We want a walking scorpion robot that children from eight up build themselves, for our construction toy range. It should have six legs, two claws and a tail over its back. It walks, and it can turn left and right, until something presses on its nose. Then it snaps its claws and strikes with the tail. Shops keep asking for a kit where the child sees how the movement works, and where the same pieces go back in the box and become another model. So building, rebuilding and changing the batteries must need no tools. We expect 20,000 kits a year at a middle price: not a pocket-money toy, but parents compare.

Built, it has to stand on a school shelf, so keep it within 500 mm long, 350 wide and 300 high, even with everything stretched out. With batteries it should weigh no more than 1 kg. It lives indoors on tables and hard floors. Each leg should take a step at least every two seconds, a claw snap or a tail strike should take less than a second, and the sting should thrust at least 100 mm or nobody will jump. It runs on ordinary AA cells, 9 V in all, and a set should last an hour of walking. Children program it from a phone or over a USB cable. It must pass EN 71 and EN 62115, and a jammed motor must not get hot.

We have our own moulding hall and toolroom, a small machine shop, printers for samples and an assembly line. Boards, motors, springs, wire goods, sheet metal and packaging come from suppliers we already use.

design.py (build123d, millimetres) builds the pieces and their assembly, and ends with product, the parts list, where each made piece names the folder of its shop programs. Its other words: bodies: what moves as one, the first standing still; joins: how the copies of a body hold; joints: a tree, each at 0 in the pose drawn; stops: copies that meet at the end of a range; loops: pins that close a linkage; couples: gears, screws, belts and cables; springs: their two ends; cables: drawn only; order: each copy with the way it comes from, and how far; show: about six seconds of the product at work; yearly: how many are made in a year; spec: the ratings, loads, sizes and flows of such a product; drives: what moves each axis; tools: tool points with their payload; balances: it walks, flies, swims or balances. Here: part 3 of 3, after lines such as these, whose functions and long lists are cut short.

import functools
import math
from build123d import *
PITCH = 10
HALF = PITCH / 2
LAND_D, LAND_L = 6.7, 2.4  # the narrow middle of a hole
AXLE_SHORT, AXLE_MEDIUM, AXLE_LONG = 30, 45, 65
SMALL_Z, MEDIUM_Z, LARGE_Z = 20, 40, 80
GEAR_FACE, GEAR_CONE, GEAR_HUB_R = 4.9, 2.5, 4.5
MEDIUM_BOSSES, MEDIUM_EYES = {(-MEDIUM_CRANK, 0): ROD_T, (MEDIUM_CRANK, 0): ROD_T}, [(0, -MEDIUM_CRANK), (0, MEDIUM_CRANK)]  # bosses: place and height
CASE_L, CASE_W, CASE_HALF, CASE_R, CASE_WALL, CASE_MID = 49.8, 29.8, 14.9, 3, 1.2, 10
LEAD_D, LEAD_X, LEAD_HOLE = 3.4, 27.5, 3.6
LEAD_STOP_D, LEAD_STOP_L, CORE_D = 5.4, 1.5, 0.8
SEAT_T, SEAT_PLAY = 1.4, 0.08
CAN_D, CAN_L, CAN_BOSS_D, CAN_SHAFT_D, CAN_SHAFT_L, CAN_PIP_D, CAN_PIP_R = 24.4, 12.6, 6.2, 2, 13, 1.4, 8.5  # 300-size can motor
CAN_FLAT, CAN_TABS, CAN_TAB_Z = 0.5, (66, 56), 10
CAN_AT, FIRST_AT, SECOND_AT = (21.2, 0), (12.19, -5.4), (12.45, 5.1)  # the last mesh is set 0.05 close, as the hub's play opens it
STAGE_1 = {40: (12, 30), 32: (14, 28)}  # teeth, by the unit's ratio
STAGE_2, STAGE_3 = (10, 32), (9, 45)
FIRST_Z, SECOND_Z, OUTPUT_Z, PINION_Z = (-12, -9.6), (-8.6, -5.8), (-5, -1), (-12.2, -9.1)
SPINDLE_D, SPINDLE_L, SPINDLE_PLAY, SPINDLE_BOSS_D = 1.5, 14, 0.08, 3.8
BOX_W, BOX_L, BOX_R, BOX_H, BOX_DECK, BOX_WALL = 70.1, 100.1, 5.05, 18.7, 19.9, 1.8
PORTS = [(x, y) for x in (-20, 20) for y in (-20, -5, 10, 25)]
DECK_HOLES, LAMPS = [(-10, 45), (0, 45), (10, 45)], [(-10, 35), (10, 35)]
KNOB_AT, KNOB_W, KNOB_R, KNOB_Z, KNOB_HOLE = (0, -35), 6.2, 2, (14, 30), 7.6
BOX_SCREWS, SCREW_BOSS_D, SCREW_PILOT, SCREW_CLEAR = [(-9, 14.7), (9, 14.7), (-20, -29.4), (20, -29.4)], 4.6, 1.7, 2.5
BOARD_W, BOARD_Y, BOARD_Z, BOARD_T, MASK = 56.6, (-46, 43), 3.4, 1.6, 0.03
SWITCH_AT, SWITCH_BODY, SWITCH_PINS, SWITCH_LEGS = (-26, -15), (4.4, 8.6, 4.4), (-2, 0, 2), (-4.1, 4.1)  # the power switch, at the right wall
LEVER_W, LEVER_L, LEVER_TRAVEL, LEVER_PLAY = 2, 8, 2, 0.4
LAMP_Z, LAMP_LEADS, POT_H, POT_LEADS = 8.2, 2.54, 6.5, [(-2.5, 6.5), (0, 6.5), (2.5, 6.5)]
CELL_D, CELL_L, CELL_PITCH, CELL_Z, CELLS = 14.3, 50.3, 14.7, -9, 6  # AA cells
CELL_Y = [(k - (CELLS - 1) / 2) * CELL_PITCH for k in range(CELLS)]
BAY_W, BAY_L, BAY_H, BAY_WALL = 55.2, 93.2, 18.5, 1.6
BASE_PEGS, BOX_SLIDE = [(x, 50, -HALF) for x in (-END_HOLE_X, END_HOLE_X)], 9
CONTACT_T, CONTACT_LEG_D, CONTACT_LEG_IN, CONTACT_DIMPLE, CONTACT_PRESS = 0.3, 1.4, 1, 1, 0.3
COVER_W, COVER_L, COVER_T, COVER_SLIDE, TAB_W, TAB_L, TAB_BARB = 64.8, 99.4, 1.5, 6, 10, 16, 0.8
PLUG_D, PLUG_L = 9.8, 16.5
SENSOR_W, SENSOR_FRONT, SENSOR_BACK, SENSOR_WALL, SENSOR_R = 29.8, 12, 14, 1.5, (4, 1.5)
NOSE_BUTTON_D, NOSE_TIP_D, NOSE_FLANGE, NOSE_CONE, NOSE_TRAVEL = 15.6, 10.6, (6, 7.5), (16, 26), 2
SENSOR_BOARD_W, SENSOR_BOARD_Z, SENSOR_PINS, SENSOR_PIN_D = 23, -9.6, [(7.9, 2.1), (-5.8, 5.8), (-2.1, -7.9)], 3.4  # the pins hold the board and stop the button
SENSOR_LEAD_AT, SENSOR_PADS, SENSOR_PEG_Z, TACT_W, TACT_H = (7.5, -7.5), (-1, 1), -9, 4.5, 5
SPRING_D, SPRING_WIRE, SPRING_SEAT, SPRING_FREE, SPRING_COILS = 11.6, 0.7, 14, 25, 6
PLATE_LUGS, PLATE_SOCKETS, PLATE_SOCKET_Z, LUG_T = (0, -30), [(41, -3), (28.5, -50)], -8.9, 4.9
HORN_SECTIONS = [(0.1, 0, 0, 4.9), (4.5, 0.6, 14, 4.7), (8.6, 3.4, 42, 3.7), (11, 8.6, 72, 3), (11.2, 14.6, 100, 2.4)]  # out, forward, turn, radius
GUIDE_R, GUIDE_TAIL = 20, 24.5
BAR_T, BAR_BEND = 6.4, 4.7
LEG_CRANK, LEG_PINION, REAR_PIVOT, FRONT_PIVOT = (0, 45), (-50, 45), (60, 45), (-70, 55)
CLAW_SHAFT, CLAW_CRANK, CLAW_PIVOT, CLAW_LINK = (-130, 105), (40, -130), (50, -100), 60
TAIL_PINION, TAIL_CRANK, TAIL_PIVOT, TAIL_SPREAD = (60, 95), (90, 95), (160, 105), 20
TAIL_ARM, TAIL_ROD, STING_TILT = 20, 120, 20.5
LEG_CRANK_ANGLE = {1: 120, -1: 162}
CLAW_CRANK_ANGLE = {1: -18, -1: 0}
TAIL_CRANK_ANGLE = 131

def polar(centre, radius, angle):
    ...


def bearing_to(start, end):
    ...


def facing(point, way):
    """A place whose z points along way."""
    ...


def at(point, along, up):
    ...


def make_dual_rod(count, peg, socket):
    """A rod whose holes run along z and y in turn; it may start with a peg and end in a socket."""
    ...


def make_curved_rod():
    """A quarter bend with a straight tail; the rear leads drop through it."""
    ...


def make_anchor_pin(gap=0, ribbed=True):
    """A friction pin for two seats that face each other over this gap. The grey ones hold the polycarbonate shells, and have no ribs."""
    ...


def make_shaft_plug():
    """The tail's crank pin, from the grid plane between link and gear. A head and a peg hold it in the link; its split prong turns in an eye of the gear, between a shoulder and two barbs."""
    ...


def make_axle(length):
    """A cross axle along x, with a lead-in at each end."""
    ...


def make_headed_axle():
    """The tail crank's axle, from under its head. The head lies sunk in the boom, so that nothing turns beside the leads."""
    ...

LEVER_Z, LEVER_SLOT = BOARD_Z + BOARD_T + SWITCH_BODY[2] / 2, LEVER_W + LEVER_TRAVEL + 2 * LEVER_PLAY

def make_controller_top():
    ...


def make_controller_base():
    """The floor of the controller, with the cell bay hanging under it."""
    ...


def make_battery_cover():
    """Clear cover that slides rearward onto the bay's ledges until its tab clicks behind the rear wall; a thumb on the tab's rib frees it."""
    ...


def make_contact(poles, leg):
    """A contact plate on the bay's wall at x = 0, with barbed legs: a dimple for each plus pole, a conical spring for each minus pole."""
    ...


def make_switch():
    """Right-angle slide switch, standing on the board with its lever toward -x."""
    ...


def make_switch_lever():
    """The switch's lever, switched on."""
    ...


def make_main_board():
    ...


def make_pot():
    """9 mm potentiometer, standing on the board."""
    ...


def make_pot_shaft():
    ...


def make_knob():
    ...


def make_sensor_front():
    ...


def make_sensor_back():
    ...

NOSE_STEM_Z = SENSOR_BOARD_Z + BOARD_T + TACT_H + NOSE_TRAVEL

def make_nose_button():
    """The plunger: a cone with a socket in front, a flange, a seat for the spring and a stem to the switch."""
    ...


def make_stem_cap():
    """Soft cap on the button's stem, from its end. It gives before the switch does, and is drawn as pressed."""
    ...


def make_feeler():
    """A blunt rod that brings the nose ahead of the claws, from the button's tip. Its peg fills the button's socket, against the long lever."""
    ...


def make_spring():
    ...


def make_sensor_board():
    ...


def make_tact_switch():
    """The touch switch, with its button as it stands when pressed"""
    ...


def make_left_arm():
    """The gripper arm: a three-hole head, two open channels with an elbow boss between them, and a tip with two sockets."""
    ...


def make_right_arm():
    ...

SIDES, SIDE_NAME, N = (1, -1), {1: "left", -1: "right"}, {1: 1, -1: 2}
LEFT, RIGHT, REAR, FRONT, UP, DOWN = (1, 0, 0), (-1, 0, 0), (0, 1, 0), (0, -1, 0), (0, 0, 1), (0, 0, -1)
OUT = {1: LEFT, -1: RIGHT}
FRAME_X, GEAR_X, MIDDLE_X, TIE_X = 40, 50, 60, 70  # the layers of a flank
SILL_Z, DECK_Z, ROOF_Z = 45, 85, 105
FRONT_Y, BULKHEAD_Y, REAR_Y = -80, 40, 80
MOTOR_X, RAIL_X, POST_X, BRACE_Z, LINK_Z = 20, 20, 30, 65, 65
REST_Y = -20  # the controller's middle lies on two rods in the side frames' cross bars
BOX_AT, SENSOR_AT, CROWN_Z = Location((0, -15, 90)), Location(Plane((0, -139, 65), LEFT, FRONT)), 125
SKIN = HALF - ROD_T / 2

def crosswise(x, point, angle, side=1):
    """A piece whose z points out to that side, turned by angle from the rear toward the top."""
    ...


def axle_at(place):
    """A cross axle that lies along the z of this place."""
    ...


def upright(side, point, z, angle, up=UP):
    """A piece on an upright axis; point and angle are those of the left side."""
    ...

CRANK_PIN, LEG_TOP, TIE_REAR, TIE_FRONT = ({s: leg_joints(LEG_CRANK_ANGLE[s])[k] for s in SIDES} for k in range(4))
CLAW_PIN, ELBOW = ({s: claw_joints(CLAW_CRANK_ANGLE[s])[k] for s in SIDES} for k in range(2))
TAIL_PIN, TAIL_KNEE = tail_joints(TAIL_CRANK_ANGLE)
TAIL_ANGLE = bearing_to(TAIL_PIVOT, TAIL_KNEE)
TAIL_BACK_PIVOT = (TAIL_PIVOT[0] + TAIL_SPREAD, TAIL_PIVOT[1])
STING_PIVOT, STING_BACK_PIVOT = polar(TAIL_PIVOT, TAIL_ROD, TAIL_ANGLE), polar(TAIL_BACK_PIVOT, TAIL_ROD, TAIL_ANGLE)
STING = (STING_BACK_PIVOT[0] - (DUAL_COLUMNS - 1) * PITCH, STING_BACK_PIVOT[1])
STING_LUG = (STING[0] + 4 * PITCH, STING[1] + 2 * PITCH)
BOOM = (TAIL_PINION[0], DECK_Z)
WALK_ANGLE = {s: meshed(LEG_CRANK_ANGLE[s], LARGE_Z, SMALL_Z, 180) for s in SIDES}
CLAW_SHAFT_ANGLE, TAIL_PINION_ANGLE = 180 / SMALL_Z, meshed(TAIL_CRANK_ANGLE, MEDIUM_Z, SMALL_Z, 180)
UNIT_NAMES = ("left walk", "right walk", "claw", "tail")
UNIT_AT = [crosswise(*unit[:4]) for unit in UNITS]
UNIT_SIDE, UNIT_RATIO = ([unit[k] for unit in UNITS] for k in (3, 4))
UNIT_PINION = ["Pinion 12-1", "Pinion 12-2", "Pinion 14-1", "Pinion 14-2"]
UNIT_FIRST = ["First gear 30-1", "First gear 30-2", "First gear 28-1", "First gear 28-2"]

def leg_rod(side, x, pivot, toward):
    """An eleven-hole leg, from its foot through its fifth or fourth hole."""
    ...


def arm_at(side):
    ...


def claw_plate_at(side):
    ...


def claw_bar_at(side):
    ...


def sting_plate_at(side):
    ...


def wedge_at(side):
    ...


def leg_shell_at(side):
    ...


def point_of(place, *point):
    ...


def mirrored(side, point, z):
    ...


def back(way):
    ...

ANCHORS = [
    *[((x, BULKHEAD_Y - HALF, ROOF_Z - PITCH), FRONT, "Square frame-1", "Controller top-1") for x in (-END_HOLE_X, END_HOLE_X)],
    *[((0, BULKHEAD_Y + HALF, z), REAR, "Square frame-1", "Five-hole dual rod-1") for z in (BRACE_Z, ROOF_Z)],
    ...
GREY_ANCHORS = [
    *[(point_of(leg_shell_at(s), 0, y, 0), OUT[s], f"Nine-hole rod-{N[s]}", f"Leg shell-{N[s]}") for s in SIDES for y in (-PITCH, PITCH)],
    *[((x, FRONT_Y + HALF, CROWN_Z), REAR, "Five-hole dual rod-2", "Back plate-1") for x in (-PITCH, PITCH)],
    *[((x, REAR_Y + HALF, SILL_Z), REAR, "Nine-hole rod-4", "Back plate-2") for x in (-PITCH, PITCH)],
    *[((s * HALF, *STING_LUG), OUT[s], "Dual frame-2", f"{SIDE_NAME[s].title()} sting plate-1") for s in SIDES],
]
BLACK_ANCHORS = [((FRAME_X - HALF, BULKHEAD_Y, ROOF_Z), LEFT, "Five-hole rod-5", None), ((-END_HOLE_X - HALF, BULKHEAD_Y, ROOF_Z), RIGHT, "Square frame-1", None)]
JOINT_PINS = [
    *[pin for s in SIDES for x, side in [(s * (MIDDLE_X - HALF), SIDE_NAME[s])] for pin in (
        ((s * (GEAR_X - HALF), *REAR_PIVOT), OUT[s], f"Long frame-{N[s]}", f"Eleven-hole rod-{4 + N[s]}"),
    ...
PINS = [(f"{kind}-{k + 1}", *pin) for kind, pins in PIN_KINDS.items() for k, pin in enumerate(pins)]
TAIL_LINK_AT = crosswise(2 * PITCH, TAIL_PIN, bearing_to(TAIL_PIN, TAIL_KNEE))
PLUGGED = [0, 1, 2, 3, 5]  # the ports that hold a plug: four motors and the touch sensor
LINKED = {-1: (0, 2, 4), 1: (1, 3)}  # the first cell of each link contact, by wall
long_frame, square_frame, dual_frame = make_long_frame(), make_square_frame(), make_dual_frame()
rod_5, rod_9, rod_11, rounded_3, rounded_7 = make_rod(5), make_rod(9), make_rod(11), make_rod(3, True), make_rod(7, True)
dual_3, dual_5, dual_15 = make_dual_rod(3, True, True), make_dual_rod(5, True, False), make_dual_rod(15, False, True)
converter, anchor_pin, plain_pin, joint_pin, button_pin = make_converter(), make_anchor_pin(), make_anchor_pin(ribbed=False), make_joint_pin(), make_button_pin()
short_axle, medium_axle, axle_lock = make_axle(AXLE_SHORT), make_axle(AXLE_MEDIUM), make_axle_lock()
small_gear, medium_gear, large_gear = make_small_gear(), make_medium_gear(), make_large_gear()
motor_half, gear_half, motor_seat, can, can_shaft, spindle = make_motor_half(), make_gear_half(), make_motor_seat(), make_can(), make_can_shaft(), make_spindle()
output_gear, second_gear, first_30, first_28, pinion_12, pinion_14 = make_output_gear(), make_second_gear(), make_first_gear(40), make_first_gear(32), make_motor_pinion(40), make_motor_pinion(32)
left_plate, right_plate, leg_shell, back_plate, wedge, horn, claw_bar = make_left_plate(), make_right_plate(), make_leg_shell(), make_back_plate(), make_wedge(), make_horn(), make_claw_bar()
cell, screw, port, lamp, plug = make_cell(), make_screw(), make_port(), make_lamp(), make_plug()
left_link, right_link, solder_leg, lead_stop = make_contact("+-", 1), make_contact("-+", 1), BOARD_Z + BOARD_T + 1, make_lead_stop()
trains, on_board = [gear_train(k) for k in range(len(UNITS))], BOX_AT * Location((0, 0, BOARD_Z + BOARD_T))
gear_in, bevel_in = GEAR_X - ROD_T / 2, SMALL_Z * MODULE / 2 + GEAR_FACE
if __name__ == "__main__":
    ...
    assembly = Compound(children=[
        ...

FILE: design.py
        *[crosswise(s * POST_X, (-PITCH, SILL_Z), 0) * rod_5 for s in SIDES],  # Five-hole rod
        crosswise(POST_X, (BULKHEAD_Y, BRACE_Z), 90) * rod_5,  # Five-hole rod-5
        crosswise(-POST_X, (BULKHEAD_Y, SILL_Z), 90) * rod_5,  # Five-hole rod-6
        at((POST_X, BULKHEAD_Y + PITCH, DECK_Z), REAR, UP) * make_dual_rod(3, False, True),  # Three-hole cross rod-1
        at((0, BULKHEAD_Y + PITCH, BRACE_Z), UP, REAR) * dual_5,  # Five-hole dual rod-1
        at((-RAIL_X, FRONT_Y, CROWN_Z), LEFT, UP) * dual_5,  # Five-hole dual rod-2
        *[at((s * POST_X, FRONT_Y - PITCH, DECK_Z + PITCH), UP, FRONT) * dual_3 for s in SIDES],  # Three-hole dual rod
        *[at((s * POST_X, REST_Y, BRACE_Z), OUT[-s], UP) * dual_3 for s in SIDES],  # Three-hole dual rod
        *[at((s * PITCH, FRONT_Y, DECK_Z + PITCH), OUT[s], (0, -s, 0)) * converter for s in SIDES],  # Converter
        *[crosswise(s * RAIL_X, (CLAW_SHAFT[0] - PITCH, ROOF_Z), 0) * rounded_7 for s in SIDES],  # Seven-hole rounded rod
        # Legs
        *[leg_rod(s, MIDDLE_X, FRONT_PIVOT, TIE_FRONT[s]) * rod_11 for s in SIDES],  # Eleven-hole rod
        *[leg_rod(s, MIDDLE_X, CRANK_PIN[s], LEG_TOP[s]) * rod_11 for s in SIDES],  # Eleven-hole rod
        *[leg_rod(s, GEAR_X, REAR_PIVOT, LEG_TOP[s]) * rod_11 for s in SIDES],  # Eleven-hole rod
        *[crosswise(s * TIE_X, TIE_FRONT[s], bearing_to(TIE_FRONT[s], TIE_REAR[s])) * rod_9 for s in SIDES],  # Nine-hole rod
        *[leg_shell_at(s) * leg_shell for s in SIDES],  # Leg shell
        *[crosswise(s * gear_in, LEG_CRANK, LEG_CRANK_ANGLE[s], s) * large_gear for s in SIDES],  # Large gear
        *[crosswise(s * gear_in, LEG_PINION, WALK_ANGLE[s], s) * small_gear for s in SIDES],  # Small gear
        *[axle_at(crosswise(s * (GEAR_X + GEAR_CONE - AXLE_MEDIUM), LEG_CRANK, LEG_CRANK_ANGLE[s], s)) * medium_axle for s in SIDES],  # Medium axle
        *[axle_at(crosswise(s * (GEAR_X + GEAR_CONE - AXLE_MEDIUM), LEG_PINION, WALK_ANGLE[s], s)) * medium_axle for s in SIDES],  # Medium axle
        *[crosswise(s * (POST_X - HALF - SKIN), LEG_CRANK, LEG_CRANK_ANGLE[s], -s) * axle_lock for s in SIDES],  # Axle lock
        # Claws
        axle_at(crosswise(-AXLE_LONG / 2, CLAW_SHAFT, CLAW_SHAFT_ANGLE)) * make_axle(AXLE_LONG),  # Long axle-1
        *[crosswise(s * (CLAW_CRANK[0] - bevel_in), CLAW_SHAFT, CLAW_SHAFT_ANGLE, s) * small_gear for s in SIDES],  # Small gear
        *[upright(s, CLAW_CRANK, CLAW_SHAFT[1] - bevel_in, CLAW_CRANK_ANGLE[s]) * small_gear for s in SIDES],  # Small gear
        *[axle_at(upright(s, CLAW_CRANK, LINK_Z + 7, CLAW_CRANK_ANGLE[s])) * short_axle for s in SIDES],  # Short axle
        *[upright(s, CLAW_CRANK, DECK_Z - HALF - SKIN, CLAW_CRANK_ANGLE[s], DOWN) * medium_gear for s in SIDES],  # Medium gear
        *[upright(s, CLAW_PIN[s], LINK_Z, bearing_to(CLAW_PIN[s], ELBOW[s])) * rounded_7 for s in SIDES],  # Seven-hole rounded rod
        *[upright(s, ELBOW[s], LINK_Z + PITCH, bearing_to(ELBOW[s], CLAW_PIN[s])) * rounded_3 for s in SIDES],  # Three-hole rounded rod
        at((-PITCH, CLAW_CRANK[1] - PITCH, DECK_Z), LEFT, FRONT) * rounded_3,  # Three-hole rounded rod-3
        arm_at(1) * make_left_arm(),  # Left claw arm-1
        arm_at(-1) * make_right_arm(),  # Right claw arm-1
        claw_plate_at(1) * left_plate,  # Left claw plate-1
        claw_plate_at(-1) * right_plate,  # Right claw plate-1
        *[claw_bar_at(s) * claw_bar for s in SIDES],  # Claw bar
        *[claw_bar_at(s) * facing((0, BAR_BEND, -BAR_T - SKIN), DOWN) * button_pin for s in SIDES],  # Button pin
        *[claw_plate_at(s) * at((0, PLATE_LUGS[1], 0), OUT[-s], (0, 0, -s)) * horn for s in SIDES],  # Horn
        # Tail
        crosswise(0, BOOM, 0) * dual_frame,  # Dual frame-1
        crosswise(0, STING, 0) * dual_frame,  # Dual frame-2
        crosswise(PITCH, TAIL_PIVOT, TAIL_ANGLE) * dual_15,  # Fifteen-hole dual rod-1
        crosswise(-PITCH, TAIL_BACK_PIVOT, TAIL_ANGLE) * dual_15,  # Fifteen-hole dual rod-2
        TAIL_LINK_AT * rod_9,  # Nine-hole rod-3
        TAIL_LINK_AT * Location((0, 0, -HALF)) * make_shaft_plug(),  # Shaft plug-1
        crosswise(HALF + SKIN, TAIL_PINION, TAIL_PINION_ANGLE) * small_gear,  # Small gear-7
        axle_at(crosswise(MOTOR_X - AXLE_MEDIUM, TAIL_PINION, TAIL_PINION_ANGLE)) * medium_axle,  # Medium axle-5
        crosswise(HALF + SKIN, TAIL_CRANK, TAIL_CRANK_ANGLE - bearing_to((0, 0), MEDIUM_EYES[-1])) * medium_gear,  # Medium gear-3
        axle_at(crosswise(-LAND_L / 2 - SKIN, TAIL_CRANK, TAIL_CRANK_ANGLE)) * make_headed_axle(),  # Headed axle-1
        Location((-HALF, BOOM[0] + 6 * PITCH - GUIDE_R, DECK_Z)) * make_curved_rod(),  # Curved rod-1
        sting_plate_at(1) * left_plate,  # Left sting plate-1
        sting_plate_at(-1) * right_plate,  # Right sting plate-1
        facing((0, *polar(STING_LUG, PLATE_LUGS[1], STING_TILT)), LEFT) * make_anchor_pin(PITCH, ribbed=False),  # Long anchor pin-1
        *[wedge_at(s) * wedge for s in SIDES],  # Sting wedge
        # Cross rods, plates and pins
        at((-FRAME_X, REAR_Y, SILL_Z), LEFT, REAR) * rod_9,  # Nine-hole rod-4
        at((-FRAME_X, FRONT_Y - PITCH, BRACE_Z), LEFT, REAR) * rod_9,  # Nine-hole rod-5
        at((0, FRONT_Y + HALF, CROWN_Z), REAR, UP) * back_plate,  # Back plate-1
        at((0, REAR_Y + HALF, SILL_Z), REAR, DOWN) * back_plate,  # Back plate-2
        facing((FRAME_X, REAR_Y - HALF, DECK_Z), REAR) * button_pin,  # Button pin-3
        facing((HALF, BOOM[0] + 8 * PITCH, DECK_Z), LEFT) * button_pin,  # Button pin-4
        *[facing(point, way) * anchor_pin for point, way, _, _ in ANCHORS],  # Anchor pin
        *[facing(point, way) * plain_pin for point, way, _, _ in GREY_ANCHORS],  # Grey anchor pin
        *[facing(point, back(way)) * anchor_pin for point, way, _, _ in BLACK_ANCHORS],  # Black anchor pin
        *[facing(point, way) * joint_pin for point, way, _, _ in JOINT_PINS],  # Joint pin
        # Motor units
        *[unit * motor_half for unit in UNIT_AT],  # Motor half
        *[unit * gear_half for unit in UNIT_AT],  # Gear half
        *[unit * motor_seat for unit in UNIT_AT],  # Motor seat
        *[unit * Location((*CAN_AT, SEAT_T / 2)) * can for unit in UNIT_AT],  # Can motor
        *[train[3] * Location((0, 0, SEAT_T / 2)) * can_shaft for train in trains],  # Can shaft

        *[unit * Location((*point, SEAT_T / 2 - SPINDLE_L)) * spindle for unit in UNIT_AT for point in (FIRST_AT, SECOND_AT)],  # Spindle
        *[train[0] * output_gear for train in trains],  # Output gear
        *[train[1] * second_gear for train in trains],  # Second gear
        *[train[2] * first_30 for train in trains[:2]],  # First gear 30
        *[train[2] * first_28 for train in trains[2:]],  # First gear 28
        *[train[3] * pinion_12 for train in trains[:2]],  # Pinion 12
        *[train[3] * pinion_14 for train in trains[2:]],  # Pinion 14
        *[unit * facing((LEAD_X, CASE_W / 2 - CASE_WALL - 0.05, 0), FRONT) * lead_stop for unit in UNIT_AT],  # Lead stop
        # Controller
        BOX_AT * make_controller_top(),  # Controller top-1
        BOX_AT * make_controller_base(),  # Controller base-1
        BOX_AT * Location((0, 0, -BAY_H)) * make_battery_cover(),  # Battery cover-1
        BOX_AT * Location((0, 0, BOARD_Z)) * make_main_board(),  # Main board-1
        *[BOX_AT * facing((x, y, -BAY_WALL), DOWN) * screw for x, y in BOX_SCREWS],  # Screw
        *[BOX_AT * facing(((-1) ** k * (BAY_W / 2 - CONTACT_DIMPLE - CELL_L), y, CELL_Z), OUT[(-1) ** k]) * cell for k, y in enumerate(CELL_Y)],  # Cell
        *[BOX_AT * at((BAY_W / 2, CELL_Y[k] + CELL_PITCH / 2, 0), RIGHT, UP) * left_link for k in LINKED[1]],  # Left link contact
        *[BOX_AT * at((-BAY_W / 2, CELL_Y[k] + CELL_PITCH / 2, 0), LEFT, UP) * right_link for k in LINKED[-1]],  # Right link contact
        BOX_AT * at((BAY_W / 2, CELL_Y[0], 0), RIGHT, UP) * make_contact("+", solder_leg),  # Plus contact-1
        BOX_AT * at((BAY_W / 2, CELL_Y[-1], 0), RIGHT, UP) * make_contact("-", solder_leg),  # Minus contact-1
        on_board * Location(SWITCH_AT) * make_switch(),  # Power switch-1
        on_board * Location(SWITCH_AT) * make_switch_lever(),  # Power switch lever-1
        *[on_board * Location(point) * port for point in PORTS],  # Port
        BOX_AT * Location((*LAMPS[0], LAMP_Z)) * lamp,  # Red lamp-1
        BOX_AT * Location((*LAMPS[1], LAMP_Z)) * lamp,  # Green lamp-1
        on_board * Location(KNOB_AT) * make_pot(),  # Potentiometer-1
        on_board * Location(KNOB_AT) * make_pot_shaft(),  # Potentiometer shaft-1
        BOX_AT * Location((*KNOB_AT, KNOB_Z[0])) * make_knob(),  # Knob-1
        *[BOX_AT * Location((*PORTS[k], BOX_DECK + SKIN)) * plug for k in PLUGGED[:4]],  # Motor plug
        BOX_AT * Location((*PORTS[PLUGGED[4]], BOX_DECK + SKIN)) * plug,  # Sensor plug-1
        # Touch sensor
        SENSOR_AT * make_sensor_front(),  # Sensor front-1
        SENSOR_AT * make_sensor_back(),  # Sensor back-1
        SENSOR_AT * make_nose_button(),  # Nose button-1
        SENSOR_AT * Location((0, 0, NOSE_STEM_Z)) * make_stem_cap(),  # Stem cap-1
        SENSOR_AT * Location((0, 0, NOSE_CONE[1] + SKIN)) * make_feeler(),  # Feeler-1
        SENSOR_AT * Location((0, 0, SENSOR_BOARD_Z)) * make_sensor_board(),  # Sensor board-1
        SENSOR_AT * Location((0, 0, SENSOR_BOARD_Z + BOARD_T)) * make_tact_switch(),  # Tact switch-1
        SENSOR_AT * Location((0, 0, SENSOR_BOARD_Z + BOARD_T)) * make_spring(),  # Button spring-1
        SENSOR_AT * Location((*SENSOR_LEAD_AT, SENSOR_WALL - SENSOR_BACK)) * lead_stop,  # Lead stop-5
    ])


def made(folder, material, finish):
    return {"folder": folder, "material": material, "finish": finish}


def contact(kind, grams):
    return {"bought": f"battery contact, {kind}, nickel-plated spring steel 0.3", "material": "spring steel", "finish": "nickel", "grams": grams, "flexible": True}


BLACK, GREY, BLUE, PINK, YELLOW, ORANGE = "#141414 plastic", "#b9b9bd plastic", "#2a9fe0 plastic", "#ec3d96 plastic", "#ecdf2a plastic", "#f4672c plastic"
GREY_LEAD, WHITE_LEAD = "#909092 plastic", "#f2f2f2 plastic"
CLEAR_BLUE, SMOKE, POM = "#0c8cf0 clear plastic", "#383838 clear plastic", "acetal (POM)"
CAN_MOTOR, POT = "DC can motor, 300 size, 6 V 1.5 W, 5600 rpm, D shaft, with varistor", "rotary potentiometer 9 mm, 10 k, D shaft"
SLIDE_SWITCH = "right-angle slide switch SPDT, 12 V 0.1 A, lever 8 mm"
PIECES = {
    "Long frame": made("long_frame", "ABS", BLACK), "Square frame": made("square_frame", "ABS", BLACK), "Dual frame": made("dual_frame", "ABS", BLACK),
    "Five-hole rod": made("rod_5", "ABS", BLACK), "Nine-hole rod": made("rod_9", "ABS", GREY), "Eleven-hole rod": made("rod_11", "ABS", BLACK),
    "Three-hole rounded rod": made("rounded_rod_3", "ABS", BLACK), "Seven-hole rounded rod": made("rounded_rod_7", "ABS", BLACK),
    "Three-hole cross rod": made("cross_rod_3", "ABS", GREY), "Three-hole dual rod": made("dual_rod_3", "ABS", GREY),
    "Five-hole dual rod": made("dual_rod_5", "ABS", GREY), "Fifteen-hole dual rod": made("dual_rod_15", "ABS", BLACK),
    "Converter": made("converter", "ABS", BLACK), "Curved rod": made("curved_rod", "ABS", GREY),
    "Anchor pin": made("anchor_pin", POM, ORANGE), "Grey anchor pin": made("grey_anchor_pin", POM, GREY), "Black anchor pin": made("anchor_pin", POM, BLACK),
    "Long anchor pin": made("long_anchor_pin", POM, GREY), "Joint pin": made("joint_pin", POM, BLUE),
    "Button pin": made("button_pin", POM, GREY), "Shaft plug": made("shaft_plug", POM, PINK),
    "Short axle": made("short_axle", POM, GREY), "Medium axle": made("medium_axle", POM, BLACK), "Long axle": made("long_axle", POM, GREY),
    "Headed axle": made("headed_axle", POM, GREY), "Axle lock": made("axle_lock", POM, BLACK),
    "Small gear": made("small_gear", POM, PINK), "Medium gear": made("medium_gear", POM, BLUE), "Large gear": made("large_gear", POM, YELLOW),
    "Left claw arm": made("left_arm", "ABS", BLACK), "Right claw arm": made("right_arm", "ABS", BLACK), "Claw bar": made("claw_bar", "ABS", BLACK),
    "Left claw plate": made("left_plate", "PC", BLUE), "Right claw plate": made("right_plate", "PC", BLUE),
    "Left sting plate": made("left_plate", "PC", CLEAR_BLUE), "Right sting plate": made("right_plate", "PC", CLEAR_BLUE),
    "Leg shell": made("leg_shell", "PC", CLEAR_BLUE), "Back plate": made("back_plate", "PC", CLEAR_BLUE),
    "Sting wedge": made("sting_wedge", "ABS", BLUE), "Horn": made("horn", "HDPE", YELLOW),
    "Motor half": made("motor_half", "PC", SMOKE), "Gear half": made("gear_half", "PC", SMOKE), "Motor seat": made("motor_seat", "PC", SMOKE),
    "Output gear": made("output_gear", POM, YELLOW), "Second gear": made("second_gear", "PA6", YELLOW),
    "First gear 30": made("first_gear_30", POM, YELLOW), "First gear 28": made("first_gear_28", POM, YELLOW),
    "Pinion 12": made("pinion_12", "PA6", YELLOW), "Pinion 14": made("pinion_14", "PA6", YELLOW),
    "Can motor": {"bought": CAN_MOTOR, "material": "steel", "finish": "zinc steel", "grams": 20},
    "Can shaft": {"bought": CAN_MOTOR, "material": "steel", "finish": "steel", "grams": 0.6},
    "Spindle": {"bought": "ISO2338 1.5x14"},
    "Controller top": made("controller_top", "ABS", GREY), "Controller base": made("controller_base", "PC", SMOKE), "Battery cover": made("battery_cover", "PC", "clear"),
    "Main board": made("main_board", "FR4", "green"), "Knob": made("knob", "ABS", "#f59a1e plastic"),
    "Screw": {"bought": "TAPPING 2.2x13"}, "Cell": {"bought": "CELL AA", "grams": 23},
    "Left link contact": contact("dual, dimple and conical spring", 1), "Right link contact": contact("dual, conical spring and dimple", 1),
    "Plus contact": contact("dimple with solder leg", 0.4), "Minus contact": contact("conical spring with solder leg", 0.6),
    "Power switch": {"bought": SLIDE_SWITCH, "material": "steel", "finish": "steel", "grams": 0.5},
    "Power switch lever": {"bought": SLIDE_SWITCH, "material": POM, "finish": "black plastic", "grams": 0.1},
    "Lead stop": {"bought": "push-on nylon grip ring for a 3.4 mm lead, strain relief", "material": "PA6", "finish": "black plastic", "grams": 0.03},
    "Port": {"bought": "round 5-pin socket insert for boards, 2 A, gold-plated", "material": "brass", "finish": "gold", "grams": 0.6},
    "Red lamp": {"bought": "LED 5", "finish": "#c01824 plastic"}, "Green lamp": {"bought": "LED 5", "finish": "#1c9a3c plastic"},
    "Potentiometer": {"bought": POT, "material": "steel", "finish": "black plastic", "grams": 1.5},
    "Potentiometer shaft": {"bought": POT, "material": "PA6", "finish": "black plastic", "grams": 0.2},
    "Motor plug": {"bought": "lead 3.4 mm with moulded keyed 5-pin plug, 2 A, grey", "material": "PVC", "finish": GREY, "grams": 8},
    "Sensor plug": {"bought": "lead 3.4 mm with moulded keyed 5-pin plug, 2 A, orange", "material": "PVC", "finish": ORANGE, "grams": 8},
    "Sensor front": made("sensor_front", "PC", "clear"), "Sensor back": made("sensor_back", "PC", "#d4d4d6 plastic"), "Nose button": made("nose_button", "PC", "clear"),
    "Feeler": made("feeler", "HDPE", ORANGE),
    "Stem cap": {"bought": "push-on cap for a 3.2 mm stem, soft phthalate-free PVC 50 Shore A, end 3.8 mm thick", "material": "PVC", "finish": "black plastic", "grams": 0.2},
    "Sensor board": made("sensor_board", "FR4", "green"), "Button spring": made("button_spring", "stainless steel 304", "stainless steel"),
    "Tact switch": {"bought": "tactile switch 4.5 x 4.5 x 5, 12 V 50 mA, 1 N", "material": "PA6", "finish": "black plastic", "grams": 0.3},
}

BODIES, JOINTS, LOOPS, COUPLES, JOINS = {"trunk": []}, [], [], [], []


def hinge(name, on, point, axis, copies, swing=None):
    """A body of these copies, on a hinge of the same name."""
    BODIES[name] = copies
    JOINTS.append({"name": name, "type": "hinge", "on": on, "moves": name, "at": point, "axis": axis, **({"range": swing} if swing else {})})


def pressed(first, *others):
    JOINS.extend([first, other, "press"] for other in others)


def geared(follows, drive, ratio, *between):
    COUPLES.append({"follows": follows, "drive": drive, "ratio": ratio, "between": between})


# Shafts and cranks turn without end. Legs, links, claws and tail rods only swing, as far as their loops let them
# The large gears reach lower than the front feet. While a middle foot is lifted, two thirds of a turn, the gear beside it carries that side and rolls the way the robot walks.
for s in SIDES:
    side, n = SIDE_NAME[s], N[s]
    hinge(f"{side} crank", "trunk", (s * FRAME_X, *LEG_CRANK), LEFT, [f"Large gear-{n}", f"Medium axle-{n}", f"Axle lock-{n}"])
    hinge(f"{side} middle leg", f"{side} crank", (s * MIDDLE_X, *CRANK_PIN[s]), LEFT, [f"Eleven-hole rod-{2 + n}"])
    hinge(f"{side} rear leg", "trunk", (s * GEAR_X, *REAR_PIVOT), LEFT, [f"Eleven-hole rod-{4 + n}"])
    hinge(f"{side} tie rod", f"{side} middle leg", (s * TIE_X, *TIE_REAR[s]), LEFT, [f"Nine-hole rod-{n}", f"Leg shell-{n}"])
    hinge(f"{side} front leg", "trunk", (s * MIDDLE_X, *FRONT_PIVOT), LEFT, [f"Eleven-hole rod-{n}"])
    LOOPS.append({"between": [f"{side} middle leg", f"{side} rear leg"], "at": (s * MIDDLE_X, *LEG_TOP[s]), "axis": LEFT})
    LOOPS.append({"between": [f"{side} tie rod", f"{side} front leg"], "at": (s * TIE_X, *TIE_FRONT[s]), "axis": LEFT})
    hinge(f"{side} walk shaft", "trunk", (s * MOTOR_X, *LEG_PINION), LEFT, [f"Output gear-{n}", f"Medium axle-{2 + n}", f"Small gear-{n}"])
    geared(f"{side} walk shaft", f"{side} crank", -LARGE_Z / SMALL_Z, f"Small gear-{n}", f"Large gear-{n}")
    pressed(f"Medium axle-{n}", f"Large gear-{n}", f"Axle lock-{n}")
    pressed(f"Medium axle-{2 + n}", f"Output gear-{n}", f"Small gear-{n}")

hinge("claw shaft", "trunk", (0, *CLAW_SHAFT), LEFT, ["Output gear-3", "Long axle-1", "Small gear-3", "Small gear-4"])
pressed("Long axle-1", "Output gear-3", "Small gear-3", "Small gear-4")
for s in SIDES:
    side, n, arm, plate = SIDE_NAME[s], N[s], f"{SIDE_NAME[s].title()} claw arm-1", f"{SIDE_NAME[s].title()} claw plate-1"
    hinge(f"{side} claw crank", "trunk", mirrored(s, CLAW_CRANK, DECK_Z), UP, [f"Short axle-{n}", f"Small gear-{4 + n}", f"Medium gear-{n}"])
    hinge(f"{side} claw link", f"{side} claw crank", mirrored(s, CLAW_PIN[s], LINK_Z), UP, [f"Seven-hole rounded rod-{2 + n}", f"Three-hole rounded rod-{n}"])
    hinge(f"{side} claw", "trunk", mirrored(s, CLAW_PIVOT, DECK_Z + PITCH), UP, [arm, plate, f"Claw bar-{n}", f"Button pin-{n}", f"Horn-{n}"])
    LOOPS.append({"between": [f"{side} claw link", f"{side} claw"], "at": mirrored(s, ELBOW[s], DECK_Z), "axis": UP})
    geared(f"{side} claw crank", "claw shaft", -s, f"Small gear-{4 + n}", f"Small gear-{2 + n}")
    pressed(f"Short axle-{n}", f"Small gear-{4 + n}", f"Medium gear-{n}")
    pressed(f"Claw bar-{n}", arm, plate, f"Button pin-{n}")
    pressed(f"Horn-{n}", plate)
    pressed(f"Long frame-{n}", f"Square frame-{1 + n}", f"Three-hole dual rod-{2 + n}", f"{'Gear' if s > 0 else 'Motor'} half-{n}")
    pressed(f"Square frame-{1 + n}", "Square frame-6", f"Converter-{n}")
    pressed(f"Square frame-{3 + n}", "Three-hole rounded rod-3", f"Three-hole dual rod-{n}")
    pressed(f"Seven-hole rounded rod-{n}", f"Converter-{n}", f"{'Motor' if s > 0 else 'Gear'} half-3")
    pressed(f"Converter-{n}", "Five-hole dual rod-2")
    pressed(f"Sting wedge-{n}", "Dual frame-2")

hinge("tail crank", "trunk", (0, *TAIL_CRANK), LEFT, ["Medium gear-3", "Headed axle-1"])
hinge("tail link", "tail crank", (2 * PITCH, *TAIL_PIN), LEFT, ["Nine-hole rod-3", "Shaft plug-1"])
hinge("front tail rod", "trunk", (PITCH, *TAIL_PIVOT), LEFT, ["Fifteen-hole dual rod-1"])
hinge("sting", "front tail rod", (0, *STING_PIVOT), LEFT, ["Dual frame-2", "Left sting plate-1", "Right sting plate-1", "Sting wedge-1", "Sting wedge-2", "Long anchor pin-1"])
hinge("rear tail rod", "trunk", (-PITCH, *TAIL_BACK_PIVOT), LEFT, ["Fifteen-hole dual rod-2"])
hinge("tail shaft", "trunk", (-MOTOR_X, *TAIL_PINION), LEFT, ["Output gear-4", "Medium axle-5", "Small gear-7"])
LOOPS.append({"between": ["tail link", "front tail rod"], "at": (2 * PITCH, *TAIL_KNEE), "axis": LEFT})
LOOPS.append({"between": ["sting", "rear tail rod"], "at": (-PITCH, *STING_BACK_PIVOT), "axis": LEFT})
geared("tail shaft", "tail crank", -MEDIUM_Z / SMALL_Z, "Small gear-7", "Medium gear-3")
pressed("Headed axle-1", "Medium gear-3")
pressed("Medium axle-5", "Output gear-4", "Small gear-7")
pressed("Shaft plug-1", "Nine-hole rod-3")
JOINS.append(["Shaft plug-1", "Medium gear-3", "snap"])
pressed("Long anchor pin-1", "Left sting plate-1", "Right sting plate-1")
pressed("Dual frame-1", "Five-hole dual rod-1", "Motor half-4", "Curved rod-1", "Button pin-4")
pressed("Motor half-4", "Five-hole dual rod-1")
pressed("Gear half-4", "Long frame-2")
pressed("Square frame-1", "Five-hole rod-5", "Controller base-1")
pressed("Button pin-3", "Long frame-1")

for k, name in enumerate(UNIT_NAMES):
    n, (small, large) = k + 1, STAGE_1[UNIT_RATIO[k]]
    hinge(f"{name} second gear", "trunk", point_of(UNIT_AT[k], *SECOND_AT, SECOND_Z[1]), LEFT, [f"Second gear-{n}"])
    hinge(f"{name} first gear", "trunk", point_of(UNIT_AT[k], *FIRST_AT, SECOND_Z[1]), LEFT, [UNIT_FIRST[k]])
    hinge(f"{name} rotor", "trunk", point_of(UNIT_AT[k], *CAN_AT, CAN_L / 2), LEFT, [f"Can shaft-{n}", UNIT_PINION[k]])
    geared(f"{name} second gear", f"{name} shaft", -STAGE_3[1] / STAGE_3[0], f"Second gear-{n}", f"Output gear-{n}")
    geared(f"{name} first gear", f"{name} second gear", -STAGE_2[1] / STAGE_2[0], UNIT_FIRST[k], f"Second gear-{n}")
    geared(f"{name} rotor", f"{name} first gear", -large / small, UNIT_PINION[k], UNIT_FIRST[k])
    pressed(f"Motor seat-{n}", f"Can motor-{n}")
    pressed(UNIT_PINION[k], f"Can shaft-{n}")
    for pin in (f"Spindle-{2 * n - 1}", f"Spindle-{2 * n}"):
        pressed(pin, f"Motor seat-{n}", f"Gear half-{n}")
    JOINS.append([f"Gear half-{n}", f"Motor half-{n}", "weld"])  # ultrasonic, like the sensor's

hinge("knob", "trunk", point_of(BOX_AT, *KNOB_AT, BOARD_Z + POT_H), UP, ["Potentiometer shaft-1", "Knob-1"], (-135, 135))
JOINTS[-1]["holds_by"] = ["Potentiometer shaft-1", "Potentiometer-1"]
BODIES["nose button"] = ["Nose button-1", "Stem cap-1", "Feeler-1"]
JOINTS.append({"name": "nose button", "type": "slide", "on": "trunk", "moves": "nose button", "at": point_of(SENSOR_AT, 0, 0, SENSOR_FRONT), "axis": REAR, "range": (0, NOSE_TRAVEL)})
BODIES["power switch"], SWITCH_PAIR = ["Power switch lever-1"], ["Power switch-1", "Power switch lever-1"]
JOINTS.append({"name": "power switch", "type": "slide", "on": "trunk", "moves": "power switch", "at": point_of(BOX_AT, *SWITCH_AT, LEVER_Z), "axis": FRONT, "range": (0, LEVER_TRAVEL), "holds_by": SWITCH_PAIR})
PORT_COPIES = [f"Port-{k + 1}" for k in range(len(PORTS))]
CONTACTS = [f"{SIDE_NAME[s].title()} link contact-{k + 1}" for s in SIDES for k in range(len(LINKED[s]))] + ["Plus contact-1", "Minus contact-1"]
PLUGS = [f"Motor plug-{k + 1}" for k in range(4)] + ["Sensor plug-1"]
pressed("Knob-1", "Potentiometer shaft-1")
pressed("Controller base-1", *CONTACTS)
pressed("Controller top-1", *PLUGS)
pressed("Sensor back-1", "Square frame-6", "Sensor board-1")
pressed("Nose button-1", "Stem cap-1", "Feeler-1")
JOINS += [[part, "Main board-1", "solder"] for part in (*PORT_COPIES, "Red lamp-1", "Green lamp-1", "Potentiometer-1", "Power switch-1", *CONTACTS[-2:])]
JOINS += [["Battery cover-1", "Controller base-1", "snap"], ["Sensor front-1", "Sensor back-1", "weld"], ["Tact switch-1", "Sensor board-1", "solder"]]

# A joint pin is free to turn in both of its pieces; it is listed in the body of the first
for pin, _, _, first, second in PINS:
    if home := next((copies for copies in BODIES.values() if first in copies), None):
        home.append(pin)
    if "joint" in pin.lower():
        JOINS += [[pin, first, "snap"], [pin, second, "snap"]]
    else:
        pressed(pin, *filter(None, (first, second)))


def put(copies, way=None, travel=40):
    return [{"put": [copies] if isinstance(copies, str) else copies, **({"from": way, "travel": travel} if way else {})}]


def pins_for(*seconds):
    """Steps that push in the pins on which these pieces then go."""
    return [{"put": [pin], "from": way, "travel": 14} for pin, _, way, _, second in PINS if second in seconds]


def pinned(copy, way, travel=20):
    return pins_for(copy) + put(copy, way, travel)


def aside(name, steps, way=None, travel=40):
    return [{"group": name, "steps": steps}] + put(f"@{name}", way, travel)


def motor_unit(k, way=None):
    n = k + 1
    parts = ([f"Can motor-{n}", f"Can shaft-{n}"], f"Motor seat-{n}", [f"Spindle-{2 * n - 1}", f"Spindle-{2 * n}"], f"Output gear-{n}", f"Second gear-{n}", UNIT_PINION[k], UNIT_FIRST[k], f"Lead stop-{n}", f"Gear half-{n}")
    return aside(f"{UNIT_NAMES[k]} motor", put(f"Motor half-{n}") + [step for part in parts for step in put(part, OUT[-UNIT_SIDE[k]], 35)], way)


def flank(s):
    n, out, inward = N[s], OUT[s], OUT[-s]
    steps = put(f"Long frame-{n}") + motor_unit(n - 1, inward) + pinned(f"Five-hole rod-{2 + n}", inward) + (pinned("Three-hole cross rod-1", inward) if s > 0 else [])
    steps += put(f"Three-hole dual rod-{2 + n}", inward, 10)
    steps += put(f"Medium axle-{2 + n}", out, 50) + put(f"Small gear-{n}", out) + put(f"Medium axle-{n}", out, 50) + put(f"Large gear-{n}", out) + put(f"Axle lock-{n}", inward) + pinned(f"Five-hole rod-{n}", out)
    return pins_for(f"Long frame-{n}") + aside(f"{SIDE_NAME[s]} flank", steps, out, 60)


def legs(s):
    n = N[s]
    return [step for copy in (f"Eleven-hole rod-{4 + n}", f"Eleven-hole rod-{n}", f"Eleven-hole rod-{2 + n}", f"Nine-hole rod-{n}", f"Leg shell-{n}") for step in pinned(copy, OUT[s])]


def claw_frame(s):
    n = N[s]
    steps = put(f"Square frame-{3 + n}") + put(f"Short axle-{n}", UP) + put(f"Medium gear-{n}", DOWN) + put(f"Small gear-{4 + n}", UP)
    return pins_for(f"Square frame-{3 + n}") + aside(f"{SIDE_NAME[s]} claw frame", steps, FRONT, 70)


def claw_rail(s):
    n = N[s]
    return aside(f"{SIDE_NAME[s]} rail", put(f"Seven-hole rounded rod-{n}") + put(f"Converter-{n}", OUT[-s], 20) + pinned(f"Three-hole dual rod-{n}", OUT[s]), OUT[s])


def claw(s):
    n, side = N[s], SIDE_NAME[s]
    link, arm, inward = f"Seven-hole rounded rod-{2 + n}", f"{side.title()} claw arm-1", tuple(Vector(point_of(claw_plate_at(s), -s, 0, 0)) - claw_plate_at(s).position)
    hand = put(arm) + put(f"Claw bar-{n}", DOWN, 20) + put(f"{side.title()} claw plate-1", UP, 25) + put(f"Button pin-{n}", DOWN, 10) + put(f"Horn-{n}", inward, 20)
    return pins_for(link) + aside(f"{side} link", put(link) + pinned(f"Three-hole rounded rod-{n}", UP), DOWN, 25) + pins_for(arm) + aside(f"{side} hand", hand, UP, 50)


# The controller goes in last but for the crown and the plugs. To change the cells, pull the plugs and the crown, slide the controller forward off the bulkhead and lift it out.
BOARD_STEPS = put("Main board-1") + put(PORT_COPIES, UP, 20) + put(["Red lamp-1", "Green lamp-1"], UP, 20) + put(["Potentiometer-1", "Potentiometer shaft-1"], UP, 20) + put(SWITCH_PAIR, UP, 20)
CONTROLLER_STEPS = put("Controller base-1") + put(CONTACTS, DOWN, 30) + aside("board", BOARD_STEPS, UP, 20) + put("Controller top-1", UP, 30) + put([f"Screw-{k + 1}" for k in range(len(BOX_SCREWS))], DOWN, 35)
CONTROLLER_STEPS += put("Knob-1", UP, 20) + put([f"Cell-{k + 1}" for k in range(CELLS)], DOWN, 25) + [{"put": ["Battery cover-1"], "path": [(0, -COVER_SLIDE, 0), (0, 0, -20)]}]
SENSOR_STEPS = put("Sensor back-1") + put("Lead stop-5", FRONT, 20) + aside("switch", put("Sensor board-1") + put("Tact switch-1", FRONT, 10), FRONT, 20) + put("Button spring-1", FRONT) + aside("plunger", put("Nose button-1") + put("Stem cap-1", REAR, 20), FRONT) + put("Sensor front-1", FRONT)
CLAW_DRIVE_STEPS = motor_unit(2) + put("Long axle-1", LEFT, 70) + claw_rail(1) + claw_rail(-1) + put("Small gear-3", LEFT, 20) + put("Small gear-4", RIGHT, 20)
ORDER = [
    *put("Square frame-1"), *put("Five-hole rod-5", LEFT, 20), *pinned("Five-hole rod-6", RIGHT), *pins_for(None), *pinned("Five-hole dual rod-1", REAR), *put("Dual frame-1", REAR, 20),
    *motor_unit(3, RIGHT), *put("Curved rod-1", RIGHT),
    *put("Medium axle-5", LEFT, 50), *put("Small gear-7", LEFT), *put("Headed axle-1", RIGHT, 20), *put("Medium gear-3", LEFT), *put("Button pin-4", LEFT, 10),
    *flank(1), *flank(-1), *pinned("Nine-hole rod-4", REAR), *pinned("Back plate-2", REAR), *put("Button pin-3", REAR, 10),
    *put(["Square frame-2", "Square frame-3"], FRONT, 20), *pinned("Nine-hole rod-5", FRONT), *put("Square frame-6", FRONT, 20), *aside("sensor", SENSOR_STEPS, UP, 60),
    *claw_frame(1), *claw_frame(-1), *put("Three-hole rounded rod-3", FRONT, 20),
    *aside("claw drive", CLAW_DRIVE_STEPS, UP, 50),
    *legs(1), *legs(-1), *claw(1), *claw(-1), *put("Feeler-1", FRONT, 20),
    *pinned("Fifteen-hole dual rod-1", LEFT), *pinned("Dual frame-2", RIGHT), *pinned("Fifteen-hole dual rod-2", RIGHT), *pinned("Nine-hole rod-3", LEFT), *put("Shaft plug-1", LEFT, 25),
    *pins_for("Left sting plate-1", "Right sting plate-1"), *put(["Left sting plate-1", "Sting wedge-1"], LEFT), *put("Long anchor pin-1", RIGHT, 25), *put(["Right sting plate-1", "Sting wedge-2"], RIGHT),
    *pins_for("Controller top-1"), {"group": "controller", "steps": CONTROLLER_STEPS}, {"put": ["@controller"], "path": [(0, -BOX_SLIDE, 0), (0, 0, 60)]},
    *aside("crown", put("Five-hole dual rod-2") + pinned("Back plate-1", REAR), UP), *put(PLUGS, UP, 25),
]


def drive(joint, k, ratio):
    """A can motor gives 1.5 mN m rated and 6 at stall; its gearbox passes 75% and a kit mesh 90%."""
    total = UNIT_RATIO[k] * ratio
    gain = total * 0.75 * (0.9 if ratio > 1 else 1)
    return {"joint": joint, "by": [f"Can motor-{k + 1}", f"Can shaft-{k + 1}"], "rated": round(0.0015 * gain, 3), "peak": round(0.006 * gain, 3), "speed": round(5600 * 6 / total), "brake": False}


def lead(finish, port, *way):
    """A lead from a plug on the controller, through these points; at each it runs from the one before toward the next."""
    points = [Vector(point) for point in (point_of(BOX_AT, *PORTS[port], BOX_DECK + PLUG_L - 1.5), *way)]
    runs = [(b - a).normalized() for a, b in zip(points, points[1:])]
    directions = [Vector(UP), *[(a + b).normalized() for a, b in zip(runs, runs[1:])], runs[-1]]
    return {"d": LEAD_D, "finish": finish, "through": [["trunk", tuple(point), tuple(direction)] for point, direction in zip(points, directions)]}


LEAD_END, SENSOR_LEAD_END = CASE_W / 2 - 3.4, SENSOR_BOARD_Z - 1.2


def into_motor(k):
    """The last stretch of a lead, square through the wall of a motor unit."""
    return [point_of(UNIT_AT[k], LEAD_X, y, 0) for y in (CASE_W / 2, LEAD_END)]


def under_trunk(side):
    """The way of a walking lead under the crank axle, and round to the underside of its motor."""
    return [(side * x, y, z) for x, y, z in ((17, 22, 32), (MOTOR_X, 0, 19), (MOTOR_X, -12, 17), (MOTOR_X, -19, 21))]


def cores(place, starts, ends):
    """The red and the black core of a lead, from the end of its sheath to their tabs or pads."""
    runs = [(point_of(place, *start), point_of(place, *end)) for start, end in zip(starts, ends)]
    return [{"d": CORE_D, "finish": finish, "through": [["trunk", point, tuple((Vector(run[1]) - Vector(run[0])).normalized())] for point in run]} for finish, run in zip(("red plastic", "black plastic"), runs)]


# Supply rails:
#   VBAT, 9 V from six AA cells in series, or 4.5 V from a 5 V 2.5 A adapter, whose plug opens the inlet's contact and so turns the cells off at Q3.
#     Each passes a diode, the load switch Q1, which the power switch works, and the 2.5 A resettable fuse F1.
#   +3V3, 0.1 A from the low-drop regulator U2, for the radio controller U1, lamps, knob, microphone amplifier, speaker and sensor ports.
#   VBUS, 5 V 0.01 A from the host, for the USB stage of U1. The ESD array U5 at the socket clamps it and both data lines.
# Motors, 0.3 A running and 1 A at stall, each on one half of a DRV8848 (pulsed to 6 V; on the adapter they run at 4 V), by the four grey leads:
#   claws on U3 and port 1, tail on U3 and port 2, right legs on U4 and port 3, left legs on U4 and port 4.
#   A sense resistor limits each bridge to 1 A, a 0.35 A resettable fuse at each port cuts a stalled motor off within seconds, and the bridges' fault line goes to U1.
# Touch sensor: the white lead to port 6, an input of U1. There is no brake or encoder; the power switch cuts every drive.
# The plugs are keyed. Motors use pins 2 and 4, sensors pins 1, 3 and 5, so a plug in a port of the other kind meets no live pin.
# Each lead has two cores; they are drawn as one cable as far as its stop, and apart only from there on
CABLES = [
    lead(GREY_LEAD, 0, (-17.5, -43, 154), (-12, -66, 178), (-5, -88, 186), (-1, -100, 168), (0, -102.5, 140), *into_motor(2)),
    lead(GREY_LEAD, 1, (-20, -15.5, 148), (-20, -1, 160), (-19.5, 27, 151), (-17.5, 56, 130), (-16.5, 78, 112.5), (-16.5, 95, 96), (-17, 100, 82), (-19, 94, 71), (-20, 85, 67.5), *into_motor(3)),
    lead(GREY_LEAD, 2, (-19, -2, 145), (-17.3, 12, 153), (-15.6, 31, 148), (-13, 55, 132), (-12.5, 78, 113), (-12.5, 96, 95), (-13, 102, 78), (-16, 97, 62), (-17, 80, 54), (-18, 55, 47), *under_trunk(-1), *into_motor(1)),
    lead(GREY_LEAD, 3, (-18.5, 12, 141), (-12.3, 23, 151), (-10.5, 38, 147), (-8.8, 57, 133), (-8.3, 79, 114), (-8.3, 97, 96), (-8.8, 101, 79), (-12, 92, 64.5), (-10, 78, 55), (2, 54, 47), *under_trunk(1), *into_motor(0)),
    lead(WHITE_LEAD, 5, (20, -22.5, 148), (23, -40, 174), (27, -59, 174), (29.5, -67.5, 140), (30, -70, 110), (30, -70, 86), (30, -71, 68), (28, -80, 55.5), (20, -95, 55), (9, -110, 57.5),
         *[point_of(SENSOR_AT, *SENSOR_LEAD_AT, z) for z in (-SENSOR_BACK - 5, SENSOR_WALL - SENSOR_BACK + LEAD_STOP_L / 2, SENSOR_LEAD_END)]),
    *[core for unit in UNIT_AT for core in cores(unit, [(LEAD_X + way * CORE_D, LEAD_END + 0.1, 0) for way in (-1, 1)], [(*polar(CAN_AT, CAN_D / 2 + CORE_D, angle), SEAT_T / 2 + CAN_TAB_Z) for angle in CAN_TABS])],
    *cores(SENSOR_AT, *[[(SENSOR_LEAD_AT[0] + x, SENSOR_LEAD_AT[1], z) for x in SENSOR_PADS] for z in (SENSOR_LEAD_END - 1, SENSOR_BOARD_Z)]),
]

product = {
    "name": "Scorpion robot of a construction kit",
    "yearly": 20000,
    "pieces": PIECES,
    "bodies": BODIES,
    "joins": JOINS,
    "joints": JOINTS,
    "loops": LOOPS,
    "couples": COUPLES,
    "stops": [{"joint": "nose button", "at": 0, "between": ["Nose button-1", "Sensor front-1"]}, {"joint": "nose button", "at": NOSE_TRAVEL, "between": ["Nose button-1", "Sensor back-1"]},
              *[{"joint": "power switch", "at": end, "between": SWITCH_PAIR} for end in (0, LEVER_TRAVEL)]],
    "springs": [{"copy": "Button spring-1", "from": ["trunk", point_of(SENSOR_AT, 0, 0, SENSOR_BOARD_Z + BOARD_T)], "to": ["nose button", point_of(SENSOR_AT, 0, 0, SPRING_SEAT)]}],
    "drives": [drive("left crank", 0, LARGE_Z / SMALL_Z), drive("right crank", 1, LARGE_Z / SMALL_Z), drive("claw shaft", 2, 1), drive("tail crank", 3, MEDIUM_Z / SMALL_Z)],
    "tools": [{"on": "Dual frame-2", "at": (0, STING[0] - HALF, STING[1] + PITCH), "payload_kg": 0}, *[{"on": f"Horn-{N[s]}", "at": point_of(claw_plate_at(s), -s * HORN_SECTIONS[-1][0], PLATE_LUGS[1] - HORN_SECTIONS[-1][1], 0), "payload_kg": 0} for s in SIDES]],
    "balances": True,
    "cables": CABLES,
    "order": ORDER,
    "show": [
        {"move": {"left crank": 540, "right crank": 540}, "seconds": 2.6, "steady": True},
        {"move": {"nose button": NOSE_TRAVEL}, "seconds": 0.2},
        {"move": {"nose button": 0}, "seconds": 0.2},
        {"move": {"claw shaft": 1080, "tail crank": 1080}, "seconds": 3, "steady": True},
    ],
    "spec": {"grams": 850, "volts": 9},
}
